We build picking machines for meat, fish and wet-food plants and sell them through line builders, who hang them in their own frames. We need a hygienic four-axis delta pick-and-place robot that is washed down in place every shift.

1. Work zone: 800 mm across and at least 100 mm high over that full width. Payload 3 kg.
2. Pace: 120 picks a minute with 3 kg, each move 25 mm up, 300 mm across and 25 mm down. Allow 0.05 s each for gripping and releasing.
3. Tool load: 300 N anywhere in the zone, which is the payload at 10 g.
4. Tool rotation: endless. A quarter turn within one move, with 0.05 kg m² on the tool. Angle held within 2 degrees.
5. Position repeatable within 0.5 mm.
6. Washing: IP69, hot water, alkaline and acid foam. A jet must reach every outside face above the food. No open grease there.
7. Halls from 2 to 30 °C.
8. Frame: three M16 points, equally spaced on a 580 mm circle. At most 250 mm may stand above that mounting plane. At most 120 kg, lifted by a single hoist hook.
9. Tool flange: ISO 9409-1-31.5-4-M5.
10. Supply: 400 V three-phase and 24 V from our dry cabinet, which also holds the control electronics. The arms must not drop when power fails.
11. Service: motors, seals and worn joint parts are changed on site with hand tools. A new motor must be set to its zero position without measuring equipment.
12. Volume: 80 a year. This is a premium product. Hygiene and uptime come before purchase price, but we won't pay for tooling that 80 a year can't carry.

# The design

**What the pace and the zone demand**

A pick takes 0.5 s, so each 350 mm move has 0.2 s. With even acceleration and braking that is 4 × 0.35 / 0.2² = 35 m/s² and a peak of 3.5 m/s. About 5 kg moves with the tool (payload, platform, shares of rods and shaft): 5 × (35 + 9.8) = 224 N. The 300 N tool load therefore governs.

**Linkage: 250 mm arms, 685 mm rods**

The shoulder axes lie 170 mm from the centre line and the platform's balls 44 mm. At the far rim, 690 mm under the shoulders, shoulder and ball are √(526² + 690²) = 868 mm apart, against 935 mm with the elbow straight.

Rods of 600 mm would be lighter. At the rim they would lean sideways by asin(400/600) = 42°, past the 40° the ball sockets allow. At 685 mm it is 36°. The zone is 800 mm across from 560 to 690 mm under the shoulders.

**Dry motors in one washable skin**

- *Stainless wash-down motors on an open frame:* eight motor cables would each need a sealed entry in the wet.
- *Ordinary servos inside a sealed body:* four rotating shafts come out, and all cables leave through one 50 mm hose. I choose this.

The body is a spun bowl with three horizontal pods, welded from 316 stainless steel. A casting would need a pattern and thicker walls: 6 mm instead of 2.5 mm adds about 10 kg to the pod tubes alone.

**Shoulder drives: why 31:1**

A level arm moving the tool vertically at 3.5 m/s turns at 3.5 / 0.25 = 14 rad/s, or 134 rpm. I estimate 90 N m rms per shoulder when picking 3 kg.

| Ratio | Top speed from a 6000 rpm motor | Motor torque at 90 N m | Result |
|---|---|---|---|
| 10 | 600 rpm | 9 N m | Too much for a 6 N m motor |
| 31 | 194 rpm | 2.9 N m | Chosen |
| 50 | 120 rpm | 1.8 N m | Too slow for a vertical move at full speed |

Moving the payload at 10 g asks an estimated 185 N m at the rim. The drive limits the joint to 200 N m, which is 6.5 N m at a motor that peaks at 18 N m. The gearbox is rated 140 N m, and 250 N m accelerating. Its own bearings carry the arm.

Four M8 screws clamp the arm on a diamond-coated shim: 4 × 14 kN × 0.5 × 11.5 mm = 322 N m before it slips.

**Getting heat out of a closed pod**

At the rated 130 N m rms a drive loses an estimated 83 W. The motor adapter's foot rides on two aluminium cradles bonded to the pod wall. With an estimated 1.5 W/K the gearbox runs 55 K above the hall: 85 °C at 30 °C, against a limit of 90 °C.

**Arms, rods and ball joints**

The arm is a box of 1.5 mm sheet. Peak torque puts 800 N at the elbow, which gives about 50 MPa at 40 mm from the shoulder axis.

A rod sees an estimated 760 N. Titanium tube of 14 × 1.5 mm buckles at π² × 103,000 × 1,167 / 685² = 2,530 N.

Hardened 14 mm balls run dry in half-open acetal sockets, held on by pairs of springs. Closed joints would hold better but trap soil. The price is that a sideways knock can throw a socket off. Before release, the robot needs an interlocked guard that keeps people out and is strong enough to stop a rod or platform that comes loose; it takes room in the line builder's frame and needs washing too.

**Turning the tool from above**

A motor on the platform would add 2.26 kg with its gearbox to a 3 kg payload. I put it in the bowl and send the turn down a sliding shaft with a cardan joint at each end.

A telescope of tube in tube hides a wet gap. Two grooved bars lie side by side instead, each sliding in an acetal block on the other. The shaft spans 514 to 936 mm between cardans; the zone, with its extra depth on the centre line, uses 544 to 924 mm.

A quarter turn in 0.2 s needs 4 × 1.57 / 0.2² × 0.05 = 7.9 N m and 150 rpm. The 0.64 N m motor at 20:1 gives a rated 12 N m, and 20 N m at peak, up to 260 rpm. At the rim the cardans bend by up to 37°, which raises the peak in the sliding shaft to 20 / cos 37° = 25 N m. The grooved tubes twist too: an estimated 7,900 × 690 / (40,000 × 4,100) = 0.033 rad, or 1.9°, at 7.9 N m.

**What each piece is made of**

At 80 robots a year I use turned spinning formers, laser cutting and plain machining. Only the lid gasket has a mould.

| Pieces | Material | Process and what it asks |
|---|---|---|
| Bowl, lid, cap domes | 316 stainless | Spun; round, one wall thickness |
| End plates, lugs, bridge, rim ring, arm cheeks, spring yokes | 316 stainless | Laser cut; flat |
| Pod tubes, necks, arm wraps | 316 stainless | Laser cut flat to their final edges, then rolled |
| Gearbox seats, centre boss, thread rings, hose spigot, lid boss and stud, pillars, arm bosses, crossbars, bar plugs | 316 stainless | Turned |
| Cardan forks and blocks | 316 stainless | Forks turned and milled, blocks sawn; reamed |
| Hubs, stub shaft, spindle, ball studs, cardan pins | 420 stainless | Turned, hardened, ground |
| Platform | 316 stainless | Milled from both sides |
| Motor adapters | 6061 aluminium | Milled, both registers in one set-up |
| Motor cradles | 5052 aluminium | Laser cut, rolled |
| Rod ends | Titanium grade 2 | Turned |
| Springs | 301 spring steel | Coiled |
| Rods, sliding bars | Titanium grade 2 | Drawn tube, sawn; bars grooved |
| Sockets, pivot bushes, guide blocks, hub caps | Acetal | Turned or milled |
| Lid gasket | Silicone | Moulded |

Motors, gearboxes, seals, the spindle bearing, clips, hose and fasteners are bought.

**Keeping the axes true through welding**

Each gearbox seat is finished once it is welded into its end plate, while the pair is still small. A fixture then holds the pods by these finished bores for the last welds. Nothing is machined on the whole body. The axes are measured from the mounting lugs and entered in the controller.

**Cables**

Four power cables, four feedback cables and an earth lead form a 36 mm bundle. A clip inside the bowl takes their pull. A loop of slack over each pod lets a drive be plugged in outside it. No cable runs along the arms.

**Assembly and service**

Weld and leak-test the body, bond the cradles and draw in the cables. Slide each plugged-in drive into its pod, press its seal in from outside and screw in the cap. Fit the rotary drive, pillars, bridge and lid. Arms, sliding shaft, platform and rods follow.

Once its arm, its pod's cap and its flange screws are off, a drive slides out through the pod's mouth. To set a shoulder's zero, take the rods off, lift the brake and lay the arm against a fixed pin 8° past its working range.

Opening the guard cuts the 24 V that lifts the brakes. A switch in the cabinet therefore puts one shoulder's brake on a feed of its own, which is live only while a button on a lead is held. All motors stay off. Once the button is let go, the brake holds the arm at the pin while the encoder is set.

The tool turns endlessly, so no fixed pin can stop it. The robot's tool kit holds a setting jig instead: a laser-cut stainless plate with two turned pins, which takes the gripper's place. A turned spigot centres it in the tool flange's 20 mm recess, and a dowel clocks it. With the rods on and the motors off, push the 15.8 mm pins from below into the ends of the platform's 16 mm wide window on the side away from the hose. Turn the tool by hand until the dowel enters the flange, and screw the jig on. Set the encoder, and take the jig off before the motor runs. The pins have 0.1 mm of play 33 mm from the axis, which is 0.2°. With the shaft's 0.8° the zero is at most 1.0° out, gearbox not counted, against the 2° allowed.

**Check against the brief**

| Need | Verdict |
|---|---|
| 1 Zone | Met: 800 mm across, 130 mm high |
| 2 Pace | To be tested; speed and torque suffice on paper |
| 3 300 N | To be tested; 185 of 200 N m estimated at the rim, to be worked out for the whole zone first |
| 4 Rotation | Torque and speed met; angle missed on paper at full torque: about 0.8° of play estimated in keys and bushes, 0.2° in setting the zero and 1.9° of twist, gearbox not counted. Stiffer bars must be worked out, then tested |
| 5 Repeatability | To be tested; 3 arcmin of gearbox play is 0.22 mm at the elbow, and up to an estimated 0.75 mm at the rim: gearboxes with less play are needed unless weight is shown to take it up |
| 6 Washing | IP69 and jet access to be tested; springs, clips and guide blocks are the hardest places. No open grease: met, as the outer joints run dry. Foam not shown: acids attack acetal, so the buyer must name the acid and its strength |
| 7 Hall | To be tested, cold start at 2 °C included; 5 K in hand at 30 °C, if measuring confirms the 1.5 W/K |
| 8 Frame | M16 points met: 17 mm holes on 580 mm; 207 of 250 mm above the lugs' underside; mass to be weighed against the 120 kg; lifting eye rated 140 kg |
| 9 Flange | Met: four M5 on 31.5 mm, 20 mm recess |
| 10 Supply, power failure | Supply met: 400 V motors, 24 V brakes; each shoulder has a brake, but holding and stopping from full pace are to be tested |
| 11 Service | Changing parts: met by layout, with worn sockets swapped as whole rods. Zeroing: not shown; each shoulder has its fixed pin, but the held button that frees its brake and the tool motor's setting jig must still be drawn and tried |
| 12 Cost | Not costed; formers and gasket mould to be priced against 80 a year |

**Weak spots still open**

- The socket rim bears an estimated 29 MPa at 760 N, near acetal's fatigue strength. Sockets are wearing parts. Every pick brings 23 MPa, so the rim's life must be tested before release, and the rim widened if that is too short.
- No hard stop lies within the arms' range. The controller alone keeps the platform in its zone. The guard must therefore stand clear of everything that arms, rods, platform, gripper and load can reach, which has still to be worked out before release. The model still lacks this guard, the tool motor's setting jig and the brakes' switch and button.
- The body has no drain, so a leaking seal shows late. The bowl and each pod need a drain or a water sensor before release.

design.py (build123d, millimetres) builds the pieces and their assembly, and ends with product, the parts list, where each made piece names the folder of its shop programs. Its other words: bodies: what moves as one, the first standing still; joins: how the copies of a body hold; joints: a tree, each at 0 in the pose drawn; stops: copies that meet at the end of a range; loops: pins that close a linkage; couples: gears, screws, belts and cables; springs: their two ends; cables: drawn only; order: each copy with the way it comes from, and how far; show: about six seconds of the product at work; stands: false if it is held, hung or bolted down; mounted: what a wall, door or bench holds; yearly: how many are made in a year; spec: the ratings, loads, sizes and flows of such a product; drives: what moves each axis; tools: tool points with their payload. Part 1 of 3:

FILE: design.py
"""Hygienic four-axis delta robot, 800 mm envelope, 3 kg: a welded 316L body, three arms and a sliding tool shaft."""
import math
from types import SimpleNamespace as Sizes

from build123d import *


# ---- Linkage. Heights count from the plane of the three shoulder axes.
SHOULDER_R = 170
ARM_L = 250
ROD_L = 685  # ball to ball
PAIR_W = 94  # between the two balls of a pair
PLATFORM_R = 44
PLATFORM_AT = Vector(14, 37, -577)
ARM_UP, ARM_DOWN = -40, 92
ELBOW_SHUT, ELBOW_OPEN = 33.5, 165  # between arm and rods: shut, the inner spring meets the arm; open, the elbow stays short of its dead centre
SECTORS = range(3)
SIDES = (-1, 1)

# ---- Bowl and lid
BOWL_R, BOWL_CROWN, BOWL_KNUCKLE = 250, 400, 50
BOWL_T = 5  # the rated torque gives under 30 MPa beside the end plates' welds, which bear that for good
BOWL_Z, BOWL_TOP, BOWL_FLAT, BOWL_HOLE = 73, 246, 40, 60
PORT_D, PORT_X, PORT_Y = 40, -97, -145  # cable port into each neck
GROMMET_D, GROMMET_BORE, GROMMET_LIP = 46, 32, 2
GASKET_W, GASKET_GRIP, GASKET_BEAD, GASKET_SQUEEZE = 15, 4, 7, 1.8  # it straddles the bowl's edge, and the lid flattens its bead
RIM_T, RIM_W = 6, 16  # a ring stiffens the edge, just under the gasket
RIM_Z = BOWL_TOP - GASKET_GRIP - RIM_T
CLIP_R, CLIP_D, CLIP_SCREW = 195, 35, 27  # cable clip under a tab of the rim
LID_R, LID_CROWN, LID_RISE, LID_BLEND, LID_FLAT, LID_T, LID_HOLE = 255, 340, 100, 5, 12, 2, 12.5
LID_Z = 356
LID_BOSS_D, LID_BOSS_RIM, LID_BOSS_HUB, LID_BOSS_HUB_L = 90, 5, 30, 9
LUG_Z, LUG_T, LUG_ROOT, LUG_TIP, LUG_HOLE, LUG_ROUND = 214, 12, 136, 17, 17, 2
LUG_PCD = 580  # three M16 into the machine's frame
HOSE_AZ, HOSE_Z, HOSE_D, HOSE_BORE, HOSE_L = -160, 212, 56, 50, 420
SPIGOT_BORE, SPIGOT_COLLAR, SPIGOT_COLLAR_T, SPIGOT_L, BARB_Z = 44, 58, 4, 27, 21
HOSE_RING_T = 3  # a black ring shuts the gap between the collar and the hose's end
HOSE_START = SPIGOT_COLLAR_T + HOSE_RING_T
HOSE_CLAMP_TURN = 50  # its screw lies behind the hose
LID_STUD_D, LID_STUD_FLATS, LID_STUD_COLLAR, LID_STUD_THREAD, LID_STUD_TOP = 12, 19, 7, 18, 393
LID_STUD_TIP = 14  # below the top of the bridge
LID_SEAL_D, LID_SEAL_BORE, LID_SEAL_T, EYE_Z = 18, 12.7, 1.5, 385

# ---- Pods. X runs along a shoulder axis, from the middle of the elbow.
POD_R, POD_T, POD_LIFT, NECK_LEAN = 85, 2.5, 15, 12
PLATE_X, PLATE_T, PLATE_ROUND = -35, 15, 3
MOUTH_X, POD_RING_T, POD_RING_L = -310, 6, 38
TUBE_L = PLATE_X - PLATE_T - MOUTH_X - POD_RING_T
SEAT_D, SEAT_FACE_D, SEAT_FACE_T, SEAT_L, SEAT_TAP = 148, 158, 6, 49, 11
SEAT_FLAT = 71  # from the seat's centre; it clocks the seat in its plate
ZERO_ANGLE, ZERO_LEVER = 100, 40  # 8 degrees past its range the arm's flank meets the zero pin, this far from its root
ZERO_PIN_D, ZERO_PIN_L, ZERO_PIN_PROUD, ZERO_HOLE_L = 8, 20, 12, 9
CRADLE_T, CRADLE_ARC, CRADLE_L, CRADLE_X, CRADLE_BED, CRADLE_PLAY = 6, 120, 180, -88, 0.2, 0.2
CRADLE_TURN = 65  # two cradles line each pod, one to each side of its floor
CRADLE_R = POD_R - POD_T - CRADLE_BED - CRADLE_T
CAP_THREAD, CAP_PITCH, CAP_THREAD_Z, CAP_RING_T, CAP_RING_L, CAP_RING_BORE = 160, 3, 14, 5, 28, 149  # a loose 7H/6e fit
CAP_RUN_OUT, CAP_SPIGOT_L, CAP_CORD, CAP_GLAND = 10, 3, 2.5, 2
CAP_CROWN, CAP_KNUCKLE, CAP_H, CAP_T = 130, 20, 45, 2
WELD_GAP = 0.1  # cut and spun edges are dressed to this at fit-up

# ---- Drives: flange gearboxes of the 90 and 47 mm classes, servo motors to IEC 60072
MAIN = Sizes(ratio=31, nose=30, pilot=90, pilot_l=10, flange=118, flange_t=7, pcd=109, screw=5, body=95, body_l=55,
             out=63, out_pcd=50, out_screw=6, out_angles=range(45, 360, 45), out_dowel=0, out_pilot=31.5, out_pilot_l=6,
             bore=52, clamp=46, clamp_screw=(6, 20), clamp_y=14, in_pcd=68, in_screw=5, adapter_t=23, square=86, motor_pilot=80, motor_pcd=100, motor_screw=6,
             shaft=19, shaft_l=40, motor_l=182, encoder=76, power=23, power_at=(60, -60), feedback_at=(55, -140), feedback_side=90, angled=True, foot=True)
TURN = Sizes(ratio=20, nose=19.5, pilot=47, pilot_l=7, flange=72, flange_t=4, pcd=67, screw=3, body=58, body_l=36,
             out=28, out_pcd=20, out_screw=3, out_angles=range(0, 360, 90), out_dowel=45, out_pilot=12, out_pilot_l=4,
             bore=32, clamp=28, clamp_screw=(3, 10), clamp_y=9.5, in_pcd=42, in_screw=3, adapter_t=22, square=60, motor_pilot=50, motor_pcd=70, motor_screw=5,
             shaft=14, shaft_l=30, motor_l=110, encoder=54, power=17, power_at=(38, -45), feedback_at=(38, -75), feedback_side=0, angled=False, foot=False)
FLANGE_ANGLES = [22.5 + 45 * i for i in range(8)]  # beside the motor's flats, where a key passes
CORNERS, FLATS = range(45, 360, 90), range(0, 360, 90)
CLAMP_Z = -9  # the shaft clamp's screw, behind the gearbox
MOTOR_FLANGE_T, PLUG_L, FEEDBACK_THREAD = 8, 45, 12
ADAPTER_CORNER, ADAPTER_PILOT_L, ADAPTER_TAP, LEAD_IN, DRIVER_HOLE = 4, 3.5, 14, 0.5, 13
GEARBOX_X = PLATE_X - SEAT_L
OUTPUT_X = GEARBOX_X + MAIN.nose
HUB_D, HUB_L, HUB_FLANGE_T, HUB_SPIGOT_L, HUB_STEP = 38, 36, 7, 4, (34.8, 2.8)  # its screws' heads run 2 mm behind the seal
SEAL_D, SEAL_W, SEAL_SHOULDER = 72, 10, 1.5
BOSS_TOP, BOSS_D, BOSS_FLANGE, BOSS_FLANGE_T, BOSS_TAP = 111.5, 76, 130, 12, 7.5
STUB_D, STUB_FLANGE_T, STUB_SPIGOT_L, STUB_SEAL_D, STUB_SEAL_W = 14, 4, 3, 30, 7
PILLAR_D, PILLAR_L, PILLAR_R, PILLAR_ANGLES = 14, 210, 53, (60, 180, 300)
PILLAR_STUD, PILLAR_RELIEF, PILLAR_TAP, TOMMY_D, TOMMY_Z = 11, (6.2, 2.5), 15, 5, 155
BRIDGE_T, BRIDGE_LOBE, BRIDGE_Z = 12, 13, BOSS_TOP + PILLAR_L

# ---- Upper arm
ARM_ROOT, ARM_TIP, ARM_T = 31, 8, 1.5
ARM_IN, ARM_OUT, ARM_FLARE = -23.5, -3.5, 0.1  # the cheeks' inner faces at the axis; the outer one flares by 1 in 10
ARM_BOSS_D, ARM_BOSS_X, ARM_BOSS_L, ARM_WEB = 54, -26, 27.5, 9
ARM_PCD, ARM_TAP = 23, 13.5
ARM_DOWEL, ARM_DOWEL_L, ARM_DOWEL_R, ARM_DOWEL_DEPTH = 5, 12, 12.5, 6.5  # the hub's end centres the arm; one dowel, shut in two blind holes, clocks it
SHIM_D, SHIM_T = 34, 0.15  # four M8 at 14 kN on a diamond shim (friction 0.5) hold 320 N m without slip
HUB_END_X = OUTPUT_X + HUB_L
HUB_CAP_D, HUB_CAP_T = 60, 5
HUB_CAP_THREAD, HUB_CAP_L, HUB_CAP_HOLLOW, HUB_CAP_GLAND, ARM_RELIEF = 42, 7, 1.5, 1.6, 3
CROSSBAR_D, CROSSBAR_L = 18, 54

# ---- Rods and ball joints
BALL_D, STUD_NECK, STUD_COLLAR, STUD_FLATS = 14, 7.6, 14, 12
STUD_HOLLOW, STUD_CONE, STUD_ROOT = 4, 20, 0.5
STUD_THREAD, STUD_THREAD_L, STUD_RELIEF, STUD_RELIEF_L = 8, 12, 6.2, 2.5  # drawn up to 15 kN, the collar stays shut to 1700 N on the ball
STUD_REACH = (PAIR_W - CROSSBAR_L) / 2
ROD_D, ROD_WALL, ROD_START = 14, 1.5, 24  # it buckles at 2570 N; the payload at 10 g puts 760 N into it at most
ROD_SEAM, ROD_SPIGOT_L, ROD_END_SOLID, ROD_END_BORE = 74, 4, 48, 8  # a turned end is welded into each end of the tube
ROD_GLAND_Z, ROD_GLAND_D, ROD_GLAND_W, ROD_O_RING = 64, 11.6, 2, (11.5, 1.5)  # it shuts the socket's mouth; squeezed by 22%, and by 19% at 80 C
SOCKET_D, SOCKET_L, SOCKET_TAIL, SOCKET_TAPER_Z, SOCKET_TIP, SOCKET_ROUND = 23, 68, 17.5, 46, 12, 7
SOCKET_FACE, SOCKET_FLAT, SOCKET_SCOOP = 4, 13, 10  # the cup's rim bears 29 MPa at a pull of 760 N, and 23 MPa at the 580 N of a pick
SOCKET_LIP, SOCKET_DRAIN, SOCKET_PRESS, SEAT_R = 1.5, 5, 0.05, BALL_D / 2 + 0.03
PIVOT_Z, PIVOT_D = 38, 3
PIVOT_HEAD, PIVOT_HEAD_T, PIVOT_GRIP, PIVOT_L, PIVOT_HOLE = 5, 1.2, 30.2, 32, 3.03  # the grip reaches from the head to the clip's groove
E_CLIP_D, E_CLIP_GROOVE, E_CLIP_T, E_CLIP_SLOT, E_CLIP_MOUTH = 6, 2.3, 0.6, 0.65, 1.9  # DIN 6799
PIVOT_BUSH_D, PIVOT_BUSH_L, PIVOT_PRESS, PIVOT_PLAY = 8, 23.6, 0.06, 0.1
YOKE_T, YOKE_EYE, YOKE_RIM, YOKE_TONGUE, YOKE_HOLE = 5, (34.6, 24), 3, 4.6, 2.4
YOKE_W = YOKE_EYE[1] + 2 * YOKE_RIM
SPRING_D, SPRING_WIRE, SPRING_L, SPRING_Y = 10, 1.5, 52, 6
SPRING_FREE, SPRING_COILS = 38, 16  # 73 N each as drawn, about 65 N once rods and sockets have given
YOKE_HOOK = (PAIR_W - SPRING_L) / 2 - 0.2

# ---- Platform and tool shaft
PLATFORM_T, PLATFORM_BAR, PLATFORM_ROUND = 14, 14, 3
PLATFORM_HUB, PLATFORM_HUB_Z, PLATFORM_LIP = 38, -18.5, 24
WINDOW, WINDOW_R = (48, 16), 29
BEARING_BORE, BEARING_D, BEARING_W, BEARING_Z, BEARING_SHOULDER = 15, 28, 10, -10, 18  # a double-row 3902
WIPER_D, WIPER_W = 30, 5
TOOL_SEAL_D, TOOL_SEAL_W, TOOL_SEAL_LEAD = 32, 5, (0.4, 1.5)  # on the food side, flush with the hub; it runs on the spindle's shoulder
CIRCLIP_T, CIRCLIP_GROOVE, CIRCLIP_SLOT, CIRCLIP_B, CIRCLIP_LUG, CIRCLIP_GAP = 1.2, 29.4, 1.3, 2.9, 4.8, 5.4  # DIN 472
RING_T, RING_GROOVE, RING_SLOT, RING_B, RING_LUG, RING_GAP = 1, 14.3, 1.1, 2.2, 3.6, 3.3  # DIN 471, on the spindle
TOOL_D, TOOL_T, TOOL_Z, TOOL_PCD, TOOL_PILOT, TOOL_PILOT_L = 40, 8, -30, 31.5, 20, 4  # ISO 9409-1-31.5-4-M5
CARDAN_Z = 44.5  # the cardans are of the pin-and-block kind, and run dry in PTFE-lined bushes
CROSS, LARGE_PIN, SMALL_PIN, CROSS_PIN_L = 14, 8, 5, 25
BUSH_L, BUSH_WALL, BUSH_FLANGE, BUSH_PLAY = 5.5, 1, {LARGE_PIN: 15, SMALL_PIN: 11}, 0.01
CROSS_PLAY, CROSS_PRESS, PIN_WAIST, PIN_WAIST_L = 0.01, 0.02, 4.2, 4  # the large pin slips into the block, the small one is pressed
FORK_D, FORK_EAR, FORK_ROUND, FORK_THROAT = 26, 14, 6, 14.5  # the envelope bends a cardan by 37 degrees
FORK_GAP = CROSS + 2 * BUSH_WALL + 0.04
FORK_L, FORK_BORE_Z, FORK_PIN_Z, FORK_PIN_D, FORK_PIN_L = 28, 16, 22.5, 5, 24
BAR_FORK_L, BAR_SPIGOT_L, PIN_D = 18, 20, 4
BUFFER_T, BUFFER_BORE = 4, 17.5  # stretched over the bar
BAR_D, BAR_WALL, BAR_L, BAR_OFFSET = 18, 3, 474, 21
BAR_GROOVE, BAR_FLOOR, BAR_TURN = 5, 7, 45
BAR_PLUG_L, BAR_PLUG_HEAD = 20, 1.5
BLOCK_W, BLOCK_H, BLOCK_PLAY, BLOCK_PRESS = 25, 24, 0.1, 0.03
KEY_PLAY, WIPING_KEY_PLAY = 0.05, 0.3  # a side: two opposite keys drive, two only wipe; keys and bushes leave the tool 0.8 degrees of play
POWER_D, FEEDBACK_D, EARTH_D, TIE_W = 12, 9, 6, 3.6
BUNDLE_D = 3 * POWER_D  # eight cables lie close round the ninth, so the clip squeezes a solid bundle
LOOP_R, LOOP_Z, LOOP_PITCH = 50, 85, 26  # the slack over each port, with which a drive is drawn out of its pod

PITCH = {3: 0.5, 4: 0.7, 5: 0.8, 6: 1, 8: 1.25, 12: 1.75}
CLEARANCE = {3: 3.4, 4: 4.5, 5: 5.5, 6: 6.6, 8: 9}
HEAD_D = {3: 5.5, 4: 7, 5: 8.5, 6: 10, 8: 13}
KEY = {3: 2.5, 4: 3, 5: 4, 6: 5, 8: 6}
UP = (Align.CENTER, Align.CENTER, Align.MIN)
DOWN = (Align.CENTER, Align.CENTER, Align.MAX)


# ---- Sketches and features that many pieces share
def polar(r, degrees):
    return r * math.cos(math.radians(degrees)), r * math.sin(math.radians(degrees))


def circle_of(pcd, angles):
    return [polar(pcd / 2, a) for a in angles]


def section(*points, rounds=()):
    """Half section of a turned piece from (r, z) or (r, z, chamfer); rounds are (r, z, radius)."""
    outline = []
    for i, (r, z, *cut) in enumerate(points):
        corner = Vector(r, z)
        ends = [Vector(*points[j % len(points)][:2]) for j in (i - 1, i + 1)]
        outline += [corner + (end - corner).normalized() * cut[0] for end in ends] if cut else [corner]
    with BuildSketch() as sketch:
        with BuildLine():
            Polyline(*outline, close=True)
        make_face()
        for r, z, radius in rounds:
            fillet(sketch.vertices().sort_by_distance((r, z))[0], radius)
    return Plane.XZ * sketch.sketch


def turned(sketch):
    with BuildPart() as piece:
        revolve(sketch, Axis.Z)
    return piece.part


def tapped(d, depth):
    """A blind tapped hole down from z = 0; the core drill goes two pitches further."""
    core, floor = (d - PITCH[d]) / 2, -depth - 2 * PITCH[d]
    return turned(section((0, 0), (d / 2, 0), (d / 2, -depth), (core, -depth), (core, floor), (0, floor - 0.36 * core)))


def blind(d, depth):
    """A blind hole down from z = 0 that ends in the drill's point."""
    return turned(section((0, 0), (d / 2, 0), (d / 2, -depth), (0, -depth - 0.18 * d)))


def tube(d, bore, length):
    with BuildPart() as piece:
        with BuildSketch():
            Circle(d / 2)
            Circle(bore / 2, mode=Mode.SUBTRACT)
        extrude(amount=length)
    return piece.part


def dish(radius, crown, knuckle, height, inset, flat=0, hole=0):
    """The line of a vessel head from its middle to its rim, inset from the outer skin."""
    centre = Vector(radius - knuckle, crown - math.sqrt((crown - knuckle) ** 2 - (radius - knuckle) ** 2))
    blend = centre + (centre - Vector(0, crown)).normalized() * (knuckle - inset)
    floor = crown - math.sqrt(crown ** 2 - flat ** 2) + inset
    start = (math.sqrt((crown - inset) ** 2 - (crown - floor) ** 2), floor)
    with BuildLine() as line:
        if flat:
            Line((hole / 2, floor), start)
        RadiusArc(start, blend, inset - crown)
        RadiusArc(blend, (radius - inset, centre.Y), inset - knuckle)
        Line((radius - inset, centre.Y), (radius - inset, height))
    return line.wire()


def shell(line, thickness):
    """The section between a spun piece's outer skin and its mandrel."""
    outer, inner = line(0), line(thickness)
    with BuildSketch() as sketch:
        with BuildLine():
            add([outer, inner])
            Line(outer @ 0, inner @ 0)
            Line(outer @ 1, inner @ 1)
        make_face()
    return Plane.XZ * sketch.sketch


# ---- The welded body
def bowl_line(inset):
    return dish(BOWL_R, BOWL_CROWN, BOWL_KNUCKLE, BOWL_TOP - BOWL_Z, inset, BOWL_FLAT, BOWL_HOLE)


def bowl_under(r):
    """Height of the bowl's outer skin at radius r."""
    centre = BOWL_R - BOWL_KNUCKLE
    if r <= centre * BOWL_CROWN / (BOWL_CROWN - BOWL_KNUCKLE):
        return BOWL_Z + BOWL_CROWN - math.sqrt(BOWL_CROWN ** 2 - r ** 2)
    level = BOWL_CROWN - math.sqrt((BOWL_CROWN - BOWL_KNUCKLE) ** 2 - centre ** 2)
    return BOWL_Z + level - math.sqrt(max(BOWL_KNUCKLE ** 2 - (r - centre) ** 2, 0))


def port(k):
    """A cable port on the bowl's outer skin, its z pointing into the bowl."""
    at = Vector(PORT_X, PORT_Y, bowl_under(math.hypot(PORT_X, PORT_Y)) - BOWL_Z)
    return Rot(0, 0, 120 * k) * Location(Plane(at, z_dir=Vector(0, 0, BOWL_CROWN) - at))


HOSE_AXIS = Rot(0, 0, HOSE_AZ) * Location(Plane.YZ)


def make_bowl():
    with BuildPart() as bowl:
        revolve(shell(bowl_line, BOWL_T), Axis.Z)
        with Locations(*[port(k) for k in SECTORS]):
            Hole(PORT_D / 2, 10)
        with Locations(HOSE_AXIS * Pos(0, HOSE_Z - BOWL_Z, BOWL_R)):
            Hole(HOSE_BORE / 2, 10)
    return bowl.part


def make_rim_ring():
    outer = BOWL_R - BOWL_T - WELD_GAP
    with BuildPart() as rim:
        with BuildSketch() as plan:
            Circle(outer)
            Circle(outer - RIM_W, mode=Mode.SUBTRACT)
            with Locations((CLIP_R + 15, 12)):  # the tab for the cable clip
                RectangleRounded(55, 54, 8)
            with Locations((CLIP_R, CLIP_SCREW)):
                Circle(CLEARANCE[6] / 2, mode=Mode.SUBTRACT)
        extrude(amount=RIM_T)
    return rim.part


def lug_corners():
    """Half the outline, from inside the bowl to where the flank touches the round tip."""
    root, tip = math.sqrt(BOWL_R ** 2 - (LUG_ROOT / 2) ** 2), Vector(LUG_PCD / 2, 0)
    foot = Vector(root + 8, LUG_ROOT / 2)
    touch = tip + Vector(*polar(LUG_TIP, math.degrees(math.atan2(foot.Y, foot.X - tip.X) - math.acos(LUG_TIP / (foot - tip).length))))
    return Vector(root - 8, foot.Y), foot, touch


def make_lug():
    back, foot, touch = lug_corners()
    with BuildPart() as lug:
        with BuildSketch():
            with BuildLine():
                Polyline((back.X, 0), back, foot, touch)
                RadiusArc(touch, (LUG_PCD / 2 + LUG_TIP, 0), LUG_TIP)
                mirror(about=Plane.XZ)
            make_face()
        extrude(amount=LUG_T)
        fillet(lug.edges().group_by(Axis.Z)[-1].filter_by(lambda edge: edge.center().X > back.X + 1), LUG_ROUND)
        Hole(BOWL_R + WELD_GAP, 2 * LUG_T)
        with Locations((LUG_PCD / 2, 0)):
            Hole(LUG_HOLE / 2)
    return lug.part


def spigot_section():
    bore, tail, collar = SPIGOT_BORE / 2, HOSE_BORE / 2, SPIGOT_COLLAR / 2
    return section((bore, -BOWL_T, 1), (tail - 0.1, -BOWL_T, 0.5), (tail - 0.1, 0), (collar, 0), (collar, SPIGOT_COLLAR_T, 1), (tail, SPIGOT_COLLAR_T),
                   (tail, BARB_Z), (tail + 0.6, BARB_Z), (tail + 0.6, BARB_Z + 2), (tail - 1, SPIGOT_L), (bore, SPIGOT_L, 0.8))


def make_spigot():
    return turned(spigot_section())


BOSS_H = BOSS_TOP - BOWL_Z


def centre_boss_section():
    seat = BOWL_CROWN - math.sqrt(BOWL_CROWN ** 2 - BOWL_FLAT ** 2) + BOWL_T
    spigot, seal, floor = BOWL_HOLE / 2 - 0.1, STUB_SEAL_D / 2, STUB_SEAL_W + SEAL_SHOULDER
    return section((seal, 0, LEAD_IN), (spigot, 0, 1), (spigot, seat), (BOSS_D / 2, seat), (BOSS_D / 2, BOSS_H - BOSS_FLANGE_T),
                   (BOSS_FLANGE / 2, BOSS_H - BOSS_FLANGE_T, 0.5), (BOSS_FLANGE / 2, BOSS_H, 0.5), (TURN.pilot / 2 + 0.01, BOSS_H, 0.8),
                   (TURN.pilot / 2 + 0.01, floor), (seal - 1.5, floor), (seal - 1.5, STUB_SEAL_W), (seal, STUB_SEAL_W))


def make_centre_boss():
    with BuildPart() as boss:
        revolve(centre_boss_section(), Axis.Z)
        with Locations((0, 0, BOSS_H)):
            with Locations(*circle_of(TURN.pcd, FLANGE_ANGLES)):
                add(tapped(TURN.screw, BOSS_TAP), mode=Mode.SUBTRACT)
            with Locations(*circle_of(2 * PILLAR_R, PILLAR_ANGLES)):
                Hole(4, BOSS_FLANGE_T)
            with Locations((PILLAR_R, 0)):  # earth screw
                Hole(3, BOSS_FLANGE_T)
    return boss.part


def neck_reach(across, x):
    """How far the bowl is from the pod's axis along the leaning neck, at a place across the neck and at x."""
    sin, cos = math.sin(math.radians(NECK_LEAN)), math.cos(math.radians(NECK_LEAN))
    low, high = 0, 200
    for _ in range(40):
        along = (low + high) / 2
        r = math.hypot(x, -SHOULDER_R + across * cos + along * sin)
        low, high = (along, high) if POD_LIFT - across * sin + along * cos < bowl_under(r) else (low, along)
    return low


def make_end_plate():
    top = [(u, min(neck_reach(u, x) for x in (PLATE_X, PLATE_X - PLATE_T)) - 2 * WELD_GAP) for u in (-POD_R, -POD_R + 15, 0, POD_R)]
    with BuildPart() as plate:
        with BuildSketch():
            with BuildLine():
                Polyline((-POD_R, 0), top[0], top[1])
                ThreePointArc(*top[1:])
                Line(top[3], (POD_R, 0))
                ThreePointArc((POD_R, 0), (0, -POD_R), (-POD_R, 0))
            make_face()
        extrude(amount=PLATE_T)
        rim = plate.edges().group_by(Axis.Z)[-1]
        fillet(rim.filter_by(lambda edge: min(v.Y for v in edge.vertices()) < 1), PLATE_ROUND)
        with BuildSketch():
            Circle(SEAT_D / 2 + WELD_GAP)
            with Locations(Rot(0, 0, NECK_LEAN) * Pos(0, SEAT_FLAT + WELD_GAP)):
                Rectangle(SEAT_D, SEAT_D, align=(Align.CENTER, Align.MIN), mode=Mode.SUBTRACT)
        extrude(amount=PLATE_T, mode=Mode.SUBTRACT)
    return plate.part


def mitre(degrees):
    """Where pod and neck meet, along either one, at an angle round it."""
    return POD_R * math.sin(math.radians(degrees)) + WELD_GAP


def neck_top(degrees):
    spots = [polar(r, degrees) for r in (POD_R, POD_R - POD_T)]
    return min(neck_reach(u, PLATE_X - PLATE_T - v) for u, v in spots) - 2 * WELD_GAP


def square_cut(edge, beyond):
    """The waste past an edge that is cut square to a rolled sheet, over half a turn about z."""
    walls = []
    for a in range(-6, 187, 6):
        spots = [(POD_R - POD_T - 1, edge(a)), (POD_R + 1, edge(a)), (POD_R + 1, beyond), (POD_R - POD_T - 1, beyond)]
        walls.append(Wire.make_polygon([(*polar(r, a), z) for r, z in spots]))
    return Solid.make_loft(walls)


def make_pod_tube():
    with BuildPart() as pod_tube:
        with BuildSketch():
            Circle(POD_R)
            Circle(POD_R - POD_T, mode=Mode.SUBTRACT)
        extrude(amount=-TUBE_L)
        add(square_cut(lambda a: -mitre(a), 20), mode=Mode.SUBTRACT)
    return pod_tube.part


def make_neck():
    with BuildPart() as neck:
        with BuildSketch(Plane.XY.offset(-5)):
            Circle(POD_R)
            Circle(POD_R - POD_T, mode=Mode.SUBTRACT)
            split(bisect_by=Plane.XZ, keep=Keep.BOTTOM)
        extrude(amount=180)
        add(square_cut(mitre, -20), mode=Mode.SUBTRACT)
        add(square_cut(neck_top, 200), mode=Mode.SUBTRACT)
    return neck.part


SEAL_FLOOR = SEAT_FACE_T - SEAL_W  # a lip seal is changed from outside, with the drive in place
SEAT_FLOOR = SEAL_FLOOR - SEAL_SHOULDER


def seat_section(stock=0):
    back = -SEAT_L - stock
    return section((0, back), (SEAT_D / 2, back, 1 + stock), (SEAT_D / 2, 0), (SEAT_FACE_D / 2, 0), (SEAT_FACE_D / 2, SEAT_FACE_T), (0, SEAT_FACE_T),
                   rounds=[(SEAT_FACE_D / 2, SEAT_FACE_T, 5)])


SEAT_PILOT, SEAT_THROAT, SEAL_LEAD = MAIN.pilot + 0.02, SEAL_D - 4, (0.35, 1)


def seat_bore_section(r, stock=0):
    """Between radius r and the bores for gearbox and seal, which lie off the seat's centre."""
    pilot, seal, throat, back, (flare, flare_l) = SEAT_PILOT / 2 - stock, SEAL_D / 2 - stock, SEAT_THROAT / 2, -SEAT_L - stock, SEAL_LEAD
    lead = 0.8 + 2 * stock
    return section((r, back), (pilot + lead, back), (pilot, back + lead), (pilot, SEAT_FLOOR), (throat, SEAT_FLOOR), (throat, SEAL_FLOOR),
                   (seal, SEAL_FLOOR), (seal, SEAT_FACE_T - flare_l * (1 + stock / flare)), (SEAL_D / 2 + flare, SEAT_FACE_T), (r, SEAT_FACE_T))


def zero_pin_at():
    """From the shoulder axis. With its rods off and its brake lifted, the arm is laid against the pin, and its encoder is set."""
    return tuple(Vector(ARM_ROOT + ZERO_PIN_D / 2, -ZERO_LEVER).rotate(Axis.Z, ZERO_ANGLE - 90 - ARM_TAPER))[:2]


def make_gearbox_seat():
    """Its back face, bores and holes are finished once it is welded into its end plate, before the pod is built round it."""
    bores = turned(seat_bore_section(0))
    with BuildPart() as seat:
        revolve(seat_section(), Axis.Z)
        with Locations((0, SEAT_FLAT)):
            Box(SEAT_D, SEAT_D, SEAT_L, align=(Align.CENTER, Align.MIN, Align.MAX), mode=Mode.SUBTRACT)
        with Locations((0, -POD_LIFT)):
            add(bores, mode=Mode.SUBTRACT)
            with Locations(*[Pos(x, y, -SEAT_L) * Rot(180, 0, 0) for x, y in circle_of(MAIN.pcd, FLANGE_ANGLES)]):
                add(tapped(MAIN.screw, SEAT_TAP), mode=Mode.SUBTRACT)
            with Locations((*zero_pin_at(), SEAT_FACE_T)):
                add(blind(ZERO_PIN_D, ZERO_HOLE_L), mode=Mode.SUBTRACT)
    return seat.part


def make_cradle():
    """The drive slides in on a pair of them, and they spread the motor's heat over two thirds of the pod's wall"""
    with BuildPart() as cradle:
        with BuildSketch(Plane.XZ.rotated((0, 0, -90 - CRADLE_ARC / 2))):
            with Locations((CRADLE_R, -CRADLE_L)):
                Rectangle(CRADLE_T, CRADLE_L, align=Align.MIN)
        revolve(axis=Axis.Z, revolution_arc=CRADLE_ARC)
    return cradle.part


POD_RING_BORE = CAP_THREAD + 0.5


def pod_ring_section():
    thread, free, spigot, gland = CAP_THREAD / 2, POD_RING_BORE / 2, POD_R - POD_T - WELD_GAP, CAP_THREAD / 2 + 3.2
    return section((gland, 0), (POD_R, 0, 0.3), (POD_R, POD_RING_T), (spigot, POD_RING_T), (spigot, POD_RING_L, 0.5), (free, POD_RING_L), (free, CAP_RING_L),
                   (thread, CAP_RING_L), (thread, CAP_THREAD_Z), (free, CAP_THREAD_Z), (free, CAP_GLAND), (gland, CAP_GLAND))


def make_pod_ring():
    """It lines the tube's mouth and is welded to it at both ends; face, gland and thread are then cut true in the double wall."""
    return turned(pod_ring_section())


def cap_ring_section():
    bore, spigot = CAP_RING_BORE / 2, POD_R - CAP_T - WELD_GAP
    return section((bore, -CAP_RING_T - CAP_SPIGOT_L, 0.5), (spigot, -CAP_RING_T - CAP_SPIGOT_L, 0.5), (spigot, -CAP_RING_T), (POD_R, -CAP_RING_T), (POD_R, 0, 0.3),
                   (CAP_THREAD / 2, 0), (CAP_THREAD / 2, CAP_RING_L, 2), (bore, CAP_RING_L, 0.5))


def make_cap_ring():
    """The cap goes in on food-grade anti-seize paste, and is drawn up with a strap wrench."""
    return turned(cap_ring_section())


def cap_line(inset):
    return dish(POD_R, CAP_CROWN, CAP_KNUCKLE, CAP_H, inset)


def make_cap_dome():
    return turned(shell(cap_line, CAP_T))


# ---- The lid and what holds it down
LID_TOP = LID_CROWN - math.sqrt(LID_CROWN ** 2 - LID_FLAT ** 2)


def lid_line(inset):
    """The lid as it lies on the mandrel, crown down."""
    centre = Vector(math.sqrt((LID_CROWN + LID_BLEND) ** 2 - (LID_CROWN - LID_RISE + LID_BLEND) ** 2), LID_RISE - LID_BLEND)
    blend = centre + (Vector(0, LID_CROWN) - centre).normalized() * (LID_BLEND + inset)
    start = (math.sqrt((LID_CROWN - inset) ** 2 - (LID_CROWN - LID_TOP - inset) ** 2), LID_TOP + inset)
    with BuildLine() as line:
        Line((LID_HOLE / 2, start[1]), start)
        RadiusArc(start, blend, inset - LID_CROWN)
        RadiusArc(blend, (centre.X, LID_RISE + inset), LID_BLEND + inset)
        Line((centre.X, LID_RISE + inset), (LID_R, LID_RISE + inset))
    return line.wire()


def make_lid():
    return turned(shell(lid_line, LID_T))


def make_lid_gasket():
    """Solid silicone of 40 Shore A; z = 0 is the bowl's edge. The lid squeezes it by 18% with 4 kN, 0.5 MPa on that edge."""
    middle, brim = BOWL_R - BOWL_T / 2, LID_Z - LID_RISE - LID_T - BOWL_TOP
    half = [(BOWL_T / 2, 0), (BOWL_T / 2, -GASKET_GRIP, 0.5), (GASKET_W / 2, -GASKET_GRIP, 0.5), (GASKET_W / 2, brim), (GASKET_BEAD / 2, brim + GASKET_SQUEEZE)]
    return turned(section(*[(middle + side * x, *rest) for side in SIDES for x, *rest in half[::side]]))


LID_STUD_Z = BRIDGE_Z + BRIDGE_T
LID_BOSS_H = LID_Z - LID_TOP - LID_T - LID_STUD_Z


def lid_boss_section():
    bore, hub, rim = LID_HOLE / 2, LID_BOSS_HUB / 2, LID_BOSS_D / 2
    edge = LID_Z - LID_CROWN + math.sqrt((LID_CROWN - LID_T) ** 2 - rim ** 2) - LID_STUD_Z - WELD_GAP
    return section((bore, 0, 0.5), (hub, 0, 0.5), (hub, LID_BOSS_HUB_L), (rim, edge - LID_BOSS_RIM), (rim, edge), (LID_FLAT - 0.5, LID_BOSS_H), (bore, LID_BOSS_H, 0.5))


def make_lid_boss():
    """Welded under the crown, it lands on the bridge: that sets the gasket's squeeze, and backs the stud's seal"""
    return turned(lid_boss_section())


def pillar_section():
    relief, relief_l = PILLAR_RELIEF
    return section((0, -PILLAR_STUD), (4, -PILLAR_STUD, 0.8), (4, -relief_l), (relief / 2, -relief_l), (relief / 2, 0), (PILLAR_D / 2, 0, 0.5),
                   (PILLAR_D / 2, PILLAR_L, 0.5), (0, PILLAR_L))


def make_pillar():
    with BuildPart() as pillar:
        revolve(pillar_section(), Axis.Z)
        with Locations((0, 0, PILLAR_L)):
            add(tapped(8, PILLAR_TAP), mode=Mode.SUBTRACT)
        with Locations(Pos(0, 0, TOMMY_Z) * Rot(0, 90, 0)):  # for a tommy bar
            Hole(TOMMY_D / 2, PILLAR_D)
    return pillar.part


def make_bridge():
    feet = circle_of(2 * PILLAR_R, PILLAR_ANGLES)
    with BuildPart() as bridge:
        with BuildSketch():
            Polygon(*feet, align=None)
            offset(amount=BRIDGE_LOBE)
        extrude(amount=BRIDGE_T)
        with Locations(*feet):
            Hole(CLEARANCE[8] / 2)
        Hole(LID_STUD_D / 2)
    return bridge.part


COLLAR_Z = LID_Z - LID_TOP + LID_SEAL_T - LID_STUD_Z
LID_STUD_L = LID_STUD_TOP - LID_STUD_Z


def lid_stud_section():
    corner, stem = 0.58 * LID_STUD_FLATS, COLLAR_Z + LID_STUD_COLLAR
    return section((0, -LID_STUD_TIP), (LID_STUD_D / 2, -LID_STUD_TIP, 1.2), (LID_STUD_D / 2, COLLAR_Z),
                   (corner, COLLAR_Z, 1.5), (corner, stem, 1.5), (4, stem), (4, LID_STUD_L, 0.8), (0, LID_STUD_L))


def make_lid_stud():
    """It clamps bonded seal, lid and boss on the bridge, metal to metal; its collar is solid, so no thread leads past the seal."""
    with BuildPart() as stud:
        with BuildSketch():
            RegularPolygon(LID_STUD_FLATS / 2, 6, major_radius=False)
        extrude(amount=LID_STUD_L, both=True)
        revolve(lid_stud_section(), Axis.Z, mode=Mode.INTERSECT)
    return stud.part


# ---- Pieces of the drives that the maker makes
def adapter_sink(size):
    """Depth of the counterbores, from the motor's side."""
    return ADAPTER_PILOT_L + size.in_screw + 4


def adapter_plan(size):
    """A shoulder's adapter has a foot, which rides on the cradles in heat-conducting paste."""
    with BuildSketch() as plan:
        with Locations((0, size.square / 2)):
            RectangleRounded(size.square, size.square + size.foot * POD_R, ADAPTER_CORNER, align=(Align.CENTER, Align.MAX))
        if size.foot:
            with Locations((0, POD_LIFT)):
                Circle(CRADLE_R - CRADLE_PLAY, mode=Mode.INTERSECT)
    return plan.sketch


def driver_holes(size):
    """Where the driver passes the foot on its way to the gearbox's two lowest screws."""
    return [(x, y) for x, y in circle_of(size.pcd, FLANGE_ANGLES) if size.foot and y < -size.square / 2]


def adapter(size):
    """Joins a motor (at z = -thickness) to its gearbox (at z = 0)."""
    with BuildPart() as plate:
        extrude(adapter_plan(size), amount=-size.adapter_t)
        Hole(size.bore / 2 + 0.01)
        motor_face = Pos(0, 0, -size.adapter_t) * Rot(180, 0, 0)
        with Locations(motor_face):
            Hole(size.motor_pilot / 2 + 0.01, ADAPTER_PILOT_L)
        ends = plate.faces().sort_by(Axis.Z)
        chamfer([ends[i].inner_wires()[0].edge() for i in (0, -1)], LEAD_IN)
        with Locations(motor_face):
            with Locations(*circle_of(size.in_pcd, FLATS)):
                CounterBoreHole(CLEARANCE[size.in_screw] / 2, HEAD_D[size.in_screw] / 2 + 0.25, adapter_sink(size), size.adapter_t)
            with Locations(*circle_of(size.motor_pcd, CORNERS)):
                add(tapped(size.motor_screw, ADAPTER_TAP), mode=Mode.SUBTRACT)
        with Locations(Pos(size.square / 2, size.clamp_y, CLAMP_Z) * Rot(0, 90, 0)):  # the key reaches the shaft clamp here
            Hole(HEAD_D[size.clamp_screw[0]] / 2 + 0.5, size.square / 2)
        for spot in driver_holes(size):
            with Locations(spot):
                Hole(DRIVER_HOLE / 2)
    return plate.part


def make_main_adapter():
    return adapter(MAIN)


def make_turn_adapter():
    return adapter(TURN)


def hub_section():
    spigot, (step, step_l) = MAIN.out_pilot / 2 - 0.01, HUB_STEP
    return section((0, -HUB_SPIGOT_L), (spigot, -HUB_SPIGOT_L, 0.5), (spigot, 0), (MAIN.out / 2, 0, 0.5), (MAIN.out / 2, HUB_FLANGE_T, 0.5), (HUB_D / 2, HUB_FLANGE_T),
                   (HUB_D / 2, HUB_L - step_l - 1.5), (HUB_D / 2 - 0.5, HUB_L - step_l), (step / 2, HUB_L - step_l), (step / 2, HUB_L, 0.4), (0, HUB_L))


ARM_SCREWS = circle_of(ARM_PCD, CORNERS)


def make_output_hub():
    with BuildPart() as hub:
        revolve(hub_section(), Axis.Z)
        with Locations(*circle_of(MAIN.out_pcd, MAIN.out_angles)):
            Hole(CLEARANCE[MAIN.out_screw] / 2, HUB_FLANGE_T)
        with Locations(polar(MAIN.out_pcd / 2, MAIN.out_dowel)):
            Hole(MAIN.out_screw / 2 + 0.01, HUB_FLANGE_T)
        with Locations((0, 0, HUB_L)):
            with Locations(*ARM_SCREWS):
                add(tapped(8, ARM_TAP), mode=Mode.SUBTRACT)
            with Locations((ARM_DOWEL_R, 0)):
                add(blind(ARM_DOWEL - 0.02, ARM_DOWEL_DEPTH), mode=Mode.SUBTRACT)
    return hub.part


STUB_L = BOSS_TOP - TURN.nose - CARDAN_Z - FORK_BORE_Z - 0.5


def stub_section():
    spigot = TURN.out_pilot / 2 - 0.01
    return section((0, -STUB_SPIGOT_L), (spigot, -STUB_SPIGOT_L, 0.4), (spigot, 0), (TURN.out / 2, 0, 0.3), (TURN.out / 2, STUB_FLANGE_T, 0.3), (STUB_D / 2, STUB_FLANGE_T),
                   (STUB_D / 2, STUB_L - 1.5), (STUB_D / 2 - 0.6, STUB_L), (0, STUB_L))


STUB_PIN_Z = BOSS_TOP - TURN.nose - CARDAN_Z - FORK_PIN_Z


def make_stub_shaft():
    with BuildPart() as stub:
        revolve(stub_section(), Axis.Z)
        with Locations(*circle_of(TURN.out_pcd, TURN.out_angles)):
            Hole(CLEARANCE[TURN.out_screw] / 2, STUB_FLANGE_T)
        with Locations(polar(TURN.out_pcd / 2, TURN.out_dowel)):
            Hole(TURN.out_screw / 2 + 0.01, STUB_FLANGE_T)
        with Locations(Pos(0, 0, STUB_PIN_Z) * Rot(90, 0, 0)):
            Hole(FORK_PIN_D / 2)
    return stub.part


# ---- Upper arm: z is the shoulder axis, the elbow lies toward -x
ARM_TAPER = math.degrees(math.asin((ARM_ROOT - ARM_TIP) / ARM_L))
ARM_SLANT = math.degrees(math.atan(ARM_FLARE))
ARM_SHORT = math.sqrt((CROSSBAR_D / 2 + WELD_GAP) ** 2 - (ARM_TIP - ARM_T) ** 2)  # the skin ends on the crossbar
ARM_FLANK = ARM_L * math.cos(math.radians(ARM_TAPER)) - ARM_SHORT


def arm_outline(inset, stretch=1):
    """Round the root and along both flanks."""
    root = Vector(*polar(ARM_ROOT - inset, 90 + ARM_TAPER))
    tip = root + Vector(*polar(ARM_FLANK * stretch, 180 + ARM_TAPER))
    with BuildLine() as line:
        Line(tip, root)
        ThreePointArc(root, (ARM_ROOT - inset, 0), (root.X, -root.Y))
        Line((root.X, -root.Y), (tip.X, -tip.Y))
    return line.wire()


def make_arm_wrap():
    with BuildPart() as wrap:
        extrude(Plane.XZ.location.inverse() * shell(arm_outline, ARM_T), amount=60, dir=(0, 0, 1))
        split(bisect_by=Plane(Pos(0, 0, ARM_OUT - ARM_IN - WELD_GAP) * Rot(0, ARM_SLANT, 0)), keep=Keep.BOTTOM)
    return wrap.part


def cheek(stretch, play):
    outline = arm_outline(0, stretch)
    with BuildPart() as plate:
        with BuildSketch():
            with BuildLine():
                add(outline)
                Line(outline @ 0, outline @ 1)
            make_face()
            Circle(ARM_BOSS_D / 2 + play, mode=Mode.SUBTRACT)
            with Locations((-ARM_L * stretch, 0)):
                Circle(CROSSBAR_D / 2 + WELD_GAP, mode=Mode.SUBTRACT)
        extrude(amount=ARM_T)
    return plate.part


def make_inner_cheek():
    return cheek(1, WELD_GAP)


def make_outer_cheek():
    return cheek(math.hypot(1, ARM_FLARE), 0.35)


ARM_RECESS, ARM_PILOT = HUB_END_X + SHIM_T - ARM_BOSS_X, HUB_D + 0.04
ARM_THREAD_Z = ARM_BOSS_L - HUB_CAP_GLAND - 1.2  # clear of the run-out of the cap's thread


def arm_boss_section(stock=0):
    thread, floor, pilot = HUB_CAP_THREAD / 2, ARM_RECESS + ARM_WEB, ARM_PILOT / 2 - stock
    return section((0, ARM_RECESS - stock), (pilot, ARM_RECESS - stock), (pilot, 0, 0.8 + stock), (ARM_BOSS_D / 2, 0, 0.4), (ARM_BOSS_D / 2, ARM_BOSS_L, 0.4),
                   (thread + 2.5, ARM_BOSS_L), (thread + 2.5, ARM_BOSS_L - HUB_CAP_GLAND), (thread + 0.5, ARM_BOSS_L - HUB_CAP_GLAND),
                   (thread + 0.5, ARM_THREAD_Z), (thread, ARM_THREAD_Z), (thread, floor + ARM_RELIEF), (thread + 0.3, floor + ARM_RELIEF), (thread + 0.3, floor), (0, floor))


def make_arm_boss():
    with BuildPart() as boss:
        revolve(arm_boss_section(), Axis.Z)
        with Locations(*ARM_SCREWS):
            Hole(CLEARANCE[8] / 2)
        with Locations(Pos(ARM_DOWEL_R, 0, ARM_RECESS) * Rot(180, 0, 0)):
            add(blind(ARM_DOWEL + 0.1, ARM_DOWEL_DEPTH), mode=Mode.SUBTRACT)
    return boss.part


def crossbar_section():
    return section((0, -CROSSBAR_L / 2), (CROSSBAR_D / 2, -CROSSBAR_L / 2, 1.5), (CROSSBAR_D / 2, CROSSBAR_L / 2, 1.5), (0, CROSSBAR_L / 2))


STUD_TAP = STUD_THREAD_L + 2


def make_crossbar():
    with BuildPart() as bar:
        revolve(crossbar_section(), Axis.Z)
        with Locations(Pos(0, 0, CROSSBAR_L / 2), Pos(0, 0, -CROSSBAR_L / 2) * Rot(180, 0, 0)):
            add(tapped(STUD_THREAD, STUD_TAP), mode=Mode.SUBTRACT)
    return bar.part


def hub_cap_section():
    thread = HUB_CAP_THREAD / 2
    return section((0, -HUB_CAP_HOLLOW), (thread - 2.5, -HUB_CAP_HOLLOW), (thread - 2.5, -HUB_CAP_L), (thread, -HUB_CAP_L, 0.7), (thread, 0),
                   (HUB_CAP_D / 2, 0, 0.5), (HUB_CAP_D / 2, HUB_CAP_T), (0, HUB_CAP_T), rounds=[(HUB_CAP_D / 2, HUB_CAP_T, 3)])


def make_hub_cap():
    return turned(hub_cap_section())


# ---- Ball joints and rods
def stud_neck():
    """Where the ball runs into the hollow, the hollow into the cone, and the cone into the collar, as (r, z)."""
    r = STUD_NECK / 2 + STUD_HOLLOW
    centre = Vector(r, math.sqrt((BALL_D / 2 + STUD_HOLLOW) ** 2 - r ** 2))
    throat, rise = centre.normalized() * BALL_D / 2, centre + Vector(*polar(STUD_HOLLOW, 180 - STUD_CONE))
    return (throat.X, throat.Y), (rise.X, rise.Y), (STUD_COLLAR / 2, rise.Y + (STUD_COLLAR / 2 - rise.X) / math.tan(math.radians(STUD_CONE)))


def stud_section():
    throat, rise, collar = stud_neck()
    ball, relief, shank, end = BALL_D / 2, STUD_RELIEF / 2, STUD_THREAD / 2, STUD_REACH + STUD_THREAD_L
    with BuildSketch() as sketch:
        with BuildLine():
            ThreePointArc((0, -ball), (ball, 0), throat)
            RadiusArc(throat, rise, STUD_HOLLOW)
            Polyline(rise, collar, (STUD_COLLAR / 2, STUD_REACH), (relief, STUD_REACH), (relief, STUD_REACH + STUD_RELIEF_L), (shank, STUD_REACH + STUD_RELIEF_L),
                     (shank, end - 0.8), (shank - 0.8, end), (0, end), (0, -ball))
        make_face()
        fillet(sketch.vertices().sort_by_distance((relief, STUD_REACH + STUD_RELIEF_L / 2))[:2], STUD_ROOT)
    return Plane.XZ * sketch.sketch


def make_ball_stud():
    with BuildPart() as stud:
        revolve(stud_section(), Axis.Z)
        with Locations(*[(0, s * (STUD_FLATS / 2 + 2), STUD_REACH / 2 + 5) for s in SIDES]):  # spanner flats
            Box(STUD_COLLAR, 4, 12, mode=Mode.SUBTRACT)
    return stud.part


def socket_section():
    r, bore = SOCKET_D / 2, (ROD_D - SOCKET_PRESS) / 2
    return section((0, -SOCKET_TIP), (r, -SOCKET_TIP), (r, SOCKET_TAPER_Z), (SOCKET_TAIL / 2, SOCKET_L), (bore, SOCKET_L, LEAD_IN), (bore, ROD_START), (0, ROD_START),
                   rounds=[(r, -SOCKET_TIP, SOCKET_ROUND)])

def make_socket():
    """Open toward +x, where the ball stud comes from. The cup reaches past the ball's middle, and is countersunk for the stud's neck."""
    with BuildPart() as socket:
        revolve(socket_section(), Axis.Z)
        with BuildSketch(Plane.XZ):  # the scoop that lets the stud swing
            with Locations((SOCKET_FACE + SOCKET_SCOOP, SOCKET_FLAT - 15)):
                SlotCenterToCenter(30, 2 * SOCKET_SCOOP, rotation=90)
        extrude(amount=SOCKET_D, both=True, mode=Mode.SUBTRACT)
        Sphere(SEAT_R, rotation=(0, 90, 0), mode=Mode.SUBTRACT)
        with Locations(Rot(0, 90, 0)):
            Cylinder(SEAT_R, SOCKET_D, align=UP, mode=Mode.SUBTRACT)
            Hole(SOCKET_DRAIN / 2)
        with Locations(Pos(SOCKET_LIP, 0, 0) * Rot(0, 90, 0)):
            Cone(SEAT_R, SEAT_R + SOCKET_FACE - SOCKET_LIP, SOCKET_FACE - SOCKET_LIP, align=UP, mode=Mode.SUBTRACT)
        with Locations(Pos(0, 0, PIVOT_Z) * Rot(90, 0, 0)):
            Hole(PIVOT_BUSH_D / 2)
    return socket.part


def pivot_bush_section():
    bore, r, end = (PIVOT_D + PIVOT_PLAY) / 2, (PIVOT_BUSH_D + PIVOT_PRESS) / 2, PIVOT_BUSH_L / 2
    return section((bore, -end), (r, -end), (r, end, 0.3), (bore, end))


def make_pivot_bush():
    """Pressed through the socket and the rod's solid end, it carries the rod's pull at 11 MPa, and is the bearing of the yoke's pin"""
    return turned(pivot_bush_section())


def rod_section():
    bore, end = ROD_D / 2 - ROD_WALL, ROD_L - ROD_SEAM
    return section((bore, ROD_SEAM), (ROD_D / 2, ROD_SEAM), (ROD_D / 2, end), (bore, end))


def make_rod():
    return turned(rod_section())


ROD_GLAND = (ROD_GLAND_Z - ROD_GLAND_W / 2, ROD_GLAND_Z + ROD_GLAND_W / 2)


def rod_end_section():
    r, floor, spigot, bore, end = ROD_D / 2, ROD_GLAND_D / 2, ROD_D / 2 - ROD_WALL - WELD_GAP, ROD_END_BORE / 2, ROD_SEAM + ROD_SPIGOT_L
    return section((0, ROD_START), (r, ROD_START, 0.4), (r, ROD_GLAND[0]), (floor, ROD_GLAND[0]), (floor, ROD_GLAND[1]), (r, ROD_GLAND[1]), (r, ROD_SEAM),
                   (spigot, ROD_SEAM), (spigot, end, 0.4), (bore, end), (bore, ROD_END_SOLID), (0, ROD_END_SOLID))


def make_rod_end():
    """Welded on in an argon chamber, it shuts the tube for good, and gives the socket a turned seat"""
    with BuildPart() as end:
        revolve(rod_end_section(), Axis.Z)
        with Locations(Pos(0, 0, PIVOT_Z) * Rot(90, 0, 0)):
            Hole(PIVOT_BUSH_D / 2, ROD_D)
    return end.part


def make_spring_yoke():
    with BuildPart() as yoke:
        with BuildSketch() as plan:
            SlotOverall(YOKE_EYE[0] + 2 * YOKE_RIM, YOKE_W)
            with Locations(*[(YOKE_HOOK - 4, s * SPRING_Y) for s in SIDES]):
                SlotCenterToCenter(8, YOKE_TONGUE)
            fillet(plan.vertices().filter_by(lambda v: YOKE_HOOK - 8 < v.X < YOKE_HOOK - 0.1), 0.6)
            SlotOverall(*YOKE_EYE, mode=Mode.SUBTRACT)
        extrude(amount=YOKE_T / 2, both=True)
        with Locations(*[(YOKE_HOOK, s * SPRING_Y) for s in SIDES]):
            Hole(YOKE_HOLE / 2)
        with Locations(Rot(90, 0, 0)):
            Hole(PIVOT_HOLE / 2)
    return yoke.part


def make_spring():
    return tube(SPRING_D, SPRING_D - 2 * SPRING_WIRE, SPRING_L)


# ---- Platform, spindle and sliding shaft
def platform_outline():
    near, far, half = -PLATFORM_R + PLATFORM_BAR / 2 + 1.5, -PLATFORM_R - PLATFORM_BAR / 2, CROSSBAR_L / 2
    return [Vector(x, y).rotate(Axis.Z, 120 * k) for k in SECTORS for x, y in ((-half, near), (-half, far), (half, far), (half, near))]


def platform_stud(k, side):
    return Rot(0, 0, 120 * k) * Pos(side * CROSSBAR_L / 2, -PLATFORM_R) * Rot(0, side * 90, 0)


def platform_plan():
    with BuildSketch() as plan:
        Polygon(*platform_outline(), align=None)
        fillet(plan.vertices().sort_by_distance((0, 0))[:6], 5.5)
        with PolarLocations(WINDOW_R, 3, start_angle=-90):
            SlotOverall(*WINDOW, rotation=90, mode=Mode.SUBTRACT)
    return plan.face()


def platform_bore_section():
    """The spindle's seal goes in from above; the bearing, its circlip and the tool's seal from below."""
    top, seat, seal, lip, groove = PLATFORM_T / 2, BEARING_D / 2, WIPER_D / 2, PLATFORM_LIP / 2, CIRCLIP_GROOVE / 2
    mouth, step = TOOL_SEAL_D / 2, PLATFORM_HUB_Z + TOOL_SEAL_W
    return section((0, PLATFORM_HUB_Z), (mouth + LEAD_IN, PLATFORM_HUB_Z), (mouth, PLATFORM_HUB_Z + LEAD_IN), (mouth, step),
                   (seat, step, LEAD_IN), (seat, BEARING_Z - CIRCLIP_SLOT), (groove, BEARING_Z - CIRCLIP_SLOT),
                   (groove, BEARING_Z), (seat, BEARING_Z), (seat, BEARING_Z + BEARING_W), (lip, BEARING_Z + BEARING_W), (lip, top - WIPER_W), (seal, top - WIPER_W),
                   (seal, top - LEAD_IN), (seal + LEAD_IN, top), (0, top))


def make_platform():
    with BuildPart() as platform:
        extrude(platform_plan(), amount=PLATFORM_T / 2, both=True)
        fillet([e for e in platform.edges().filter_by(GeomType.LINE) if abs(e.length - CROSSBAR_L) < 0.01], PLATFORM_ROUND)
        Cylinder(PLATFORM_HUB / 2, -PLATFORM_HUB_Z, align=DOWN)
        revolve(platform_bore_section(), Axis.Z, mode=Mode.SUBTRACT)
        with Locations(*[platform_stud(k, s) for k in SECTORS for s in SIDES]):
            add(tapped(STUD_THREAD, STUD_TAP), mode=Mode.SUBTRACT)
    return platform.part


WRIST_Z = PLATFORM_T / 2 + 0.5 + FORK_L  # the lower cardan, above the platform's balls
SPINDLE_TOP, RING_Z = WRIST_Z - FORK_BORE_Z - 0.5, BEARING_Z + BEARING_W
SPINDLE_STEP = RING_Z + 2 * RING_SLOT


def spindle_section():
    back, shoulder, seat, groove = TOOL_Z + TOOL_T, BEARING_SHOULDER / 2, BEARING_BORE / 2, RING_GROOVE / 2
    lead, lead_l = TOOL_SEAL_LEAD
    return section((0, TOOL_Z + TOOL_PILOT_L), (TOOL_PILOT / 2, TOOL_Z + TOOL_PILOT_L), (TOOL_PILOT / 2, TOOL_Z, 0.5), (TOOL_D / 2, TOOL_Z, 0.5), (TOOL_D / 2, back, 1), (shoulder, back),
                   (shoulder, BEARING_Z - lead_l), (shoulder - lead, BEARING_Z), (seat, BEARING_Z), (seat, RING_Z), (groove, RING_Z), (groove, RING_Z + RING_SLOT),
                   (seat, RING_Z + RING_SLOT), (seat, SPINDLE_STEP), (STUB_D / 2, SPINDLE_STEP + 1), (STUB_D / 2, SPINDLE_TOP, 0.6), (0, SPINDLE_TOP))


TOOL_SCREWS = circle_of(TOOL_PCD, CORNERS)


def make_spindle():
    with BuildPart() as spindle:
        revolve(spindle_section(), Axis.Z)
        with Locations(*TOOL_SCREWS, (TOOL_PCD / 2, 0)):  # four M5 and the dowel's hole
            Hole(2.5)
        with Locations(Pos(0, 0, WRIST_Z - FORK_PIN_Z) * Rot(90, 0, 0)):
            Hole(FORK_PIN_D / 2)
    return spindle.part


def shaft_fork_section():
    return section((0, -FORK_EAR / 2), (FORK_D / 2, -FORK_EAR / 2), (FORK_D / 2, FORK_L, 1.5),
                   (STUB_D / 2 + 0.01, FORK_L, 0.4), (STUB_D / 2 + 0.01, FORK_BORE_Z), (0, FORK_BORE_Z))


BAR_SPIGOT = BAR_D - 2 * BAR_WALL - 0.1  # leaves a gap for the glue


def bar_fork_section():
    spigot, end = BAR_SPIGOT / 2, BAR_FORK_L + BAR_SPIGOT_L
    return section((0, -FORK_EAR / 2), (FORK_D / 2, -FORK_EAR / 2), (FORK_D / 2, BAR_FORK_L, 0.5), (spigot, BAR_FORK_L), (spigot, end, 0.8), (0, end))


def fork(sketch, cardan_pin, pin_d, pin_z):
    """Half a cardan joint round the origin: its cardan pin lies on x, its body toward +z."""
    with BuildPart() as piece:
        revolve(sketch, Axis.Z)
        Box(FORK_GAP, 2 * FORK_D, 2 * FORK_THROAT, mode=Mode.SUBTRACT)
        with BuildSketch(Plane.YZ):
            Rectangle(2 * FORK_D, 2 * FORK_THROAT)
            with Locations((0, -FORK_EAR / 2)):
                RectangleRounded(FORK_EAR, FORK_D + FORK_EAR, FORK_ROUND, align=(Align.CENTER, Align.MIN), mode=Mode.SUBTRACT)
        extrude(amount=FORK_D, both=True, mode=Mode.SUBTRACT)
        with Locations(Rot(0, 90, 0)):
            Hole(cardan_pin / 2 + BUSH_WALL)
        with Locations(Pos(0, 0, pin_z) * Rot(90, 0, 0)):
            Hole(pin_d / 2)
    return piece.part


def make_shaft_fork():
    return fork(shaft_fork_section(), LARGE_PIN, FORK_PIN_D, FORK_PIN_Z)


def make_bar_fork():
    return fork(bar_fork_section(), SMALL_PIN, PIN_D, BAR_FORK_L + BAR_SPIGOT_L / 2)


def make_cardan_block():
    with BuildPart() as block:
        Box(CROSS, CROSS, CROSS)
        for d, turn in ((LARGE_PIN + CROSS_PLAY, Rot(0, 90, 0)), (SMALL_PIN - CROSS_PRESS, Rot(-90, 0, 0))):
            with Locations(turn * Pos(0, 0, CROSS / 2)):
                CounterSinkHole(d / 2, round(d) / 2 + LEAD_IN, CROSS, 90)
    return block.part


def large_pin_section():
    end = CROSS_PIN_L / 2
    return section((0, -end), (LARGE_PIN / 2, -end, 0.5), (LARGE_PIN / 2, end, 0.5), (0, end))


def make_large_pin():
    """It turns in the block until its cross hole lines up; the small pin passes through it, and a set screw in its end locks both."""
    with BuildPart() as pin:
        revolve(large_pin_section(), Axis.Z)
        with Locations(Rot(90, 0, 0)):
            Hole(SMALL_PIN / 2 + 0.05)
        Cylinder(2, CROSS_PIN_L, align=UP, mode=Mode.SUBTRACT)
    return pin.part


def small_pin_section():
    r, end, waist = SMALL_PIN / 2, CROSS_PIN_L / 2, PIN_WAIST_L / 2
    return section((0, -end), (r, -end, 0.5), (r, -waist), (PIN_WAIST / 2, -waist), (PIN_WAIST / 2, waist), (r, waist), (r, end, 0.5), (0, end))


def make_small_pin():
    return turned(small_pin_section())
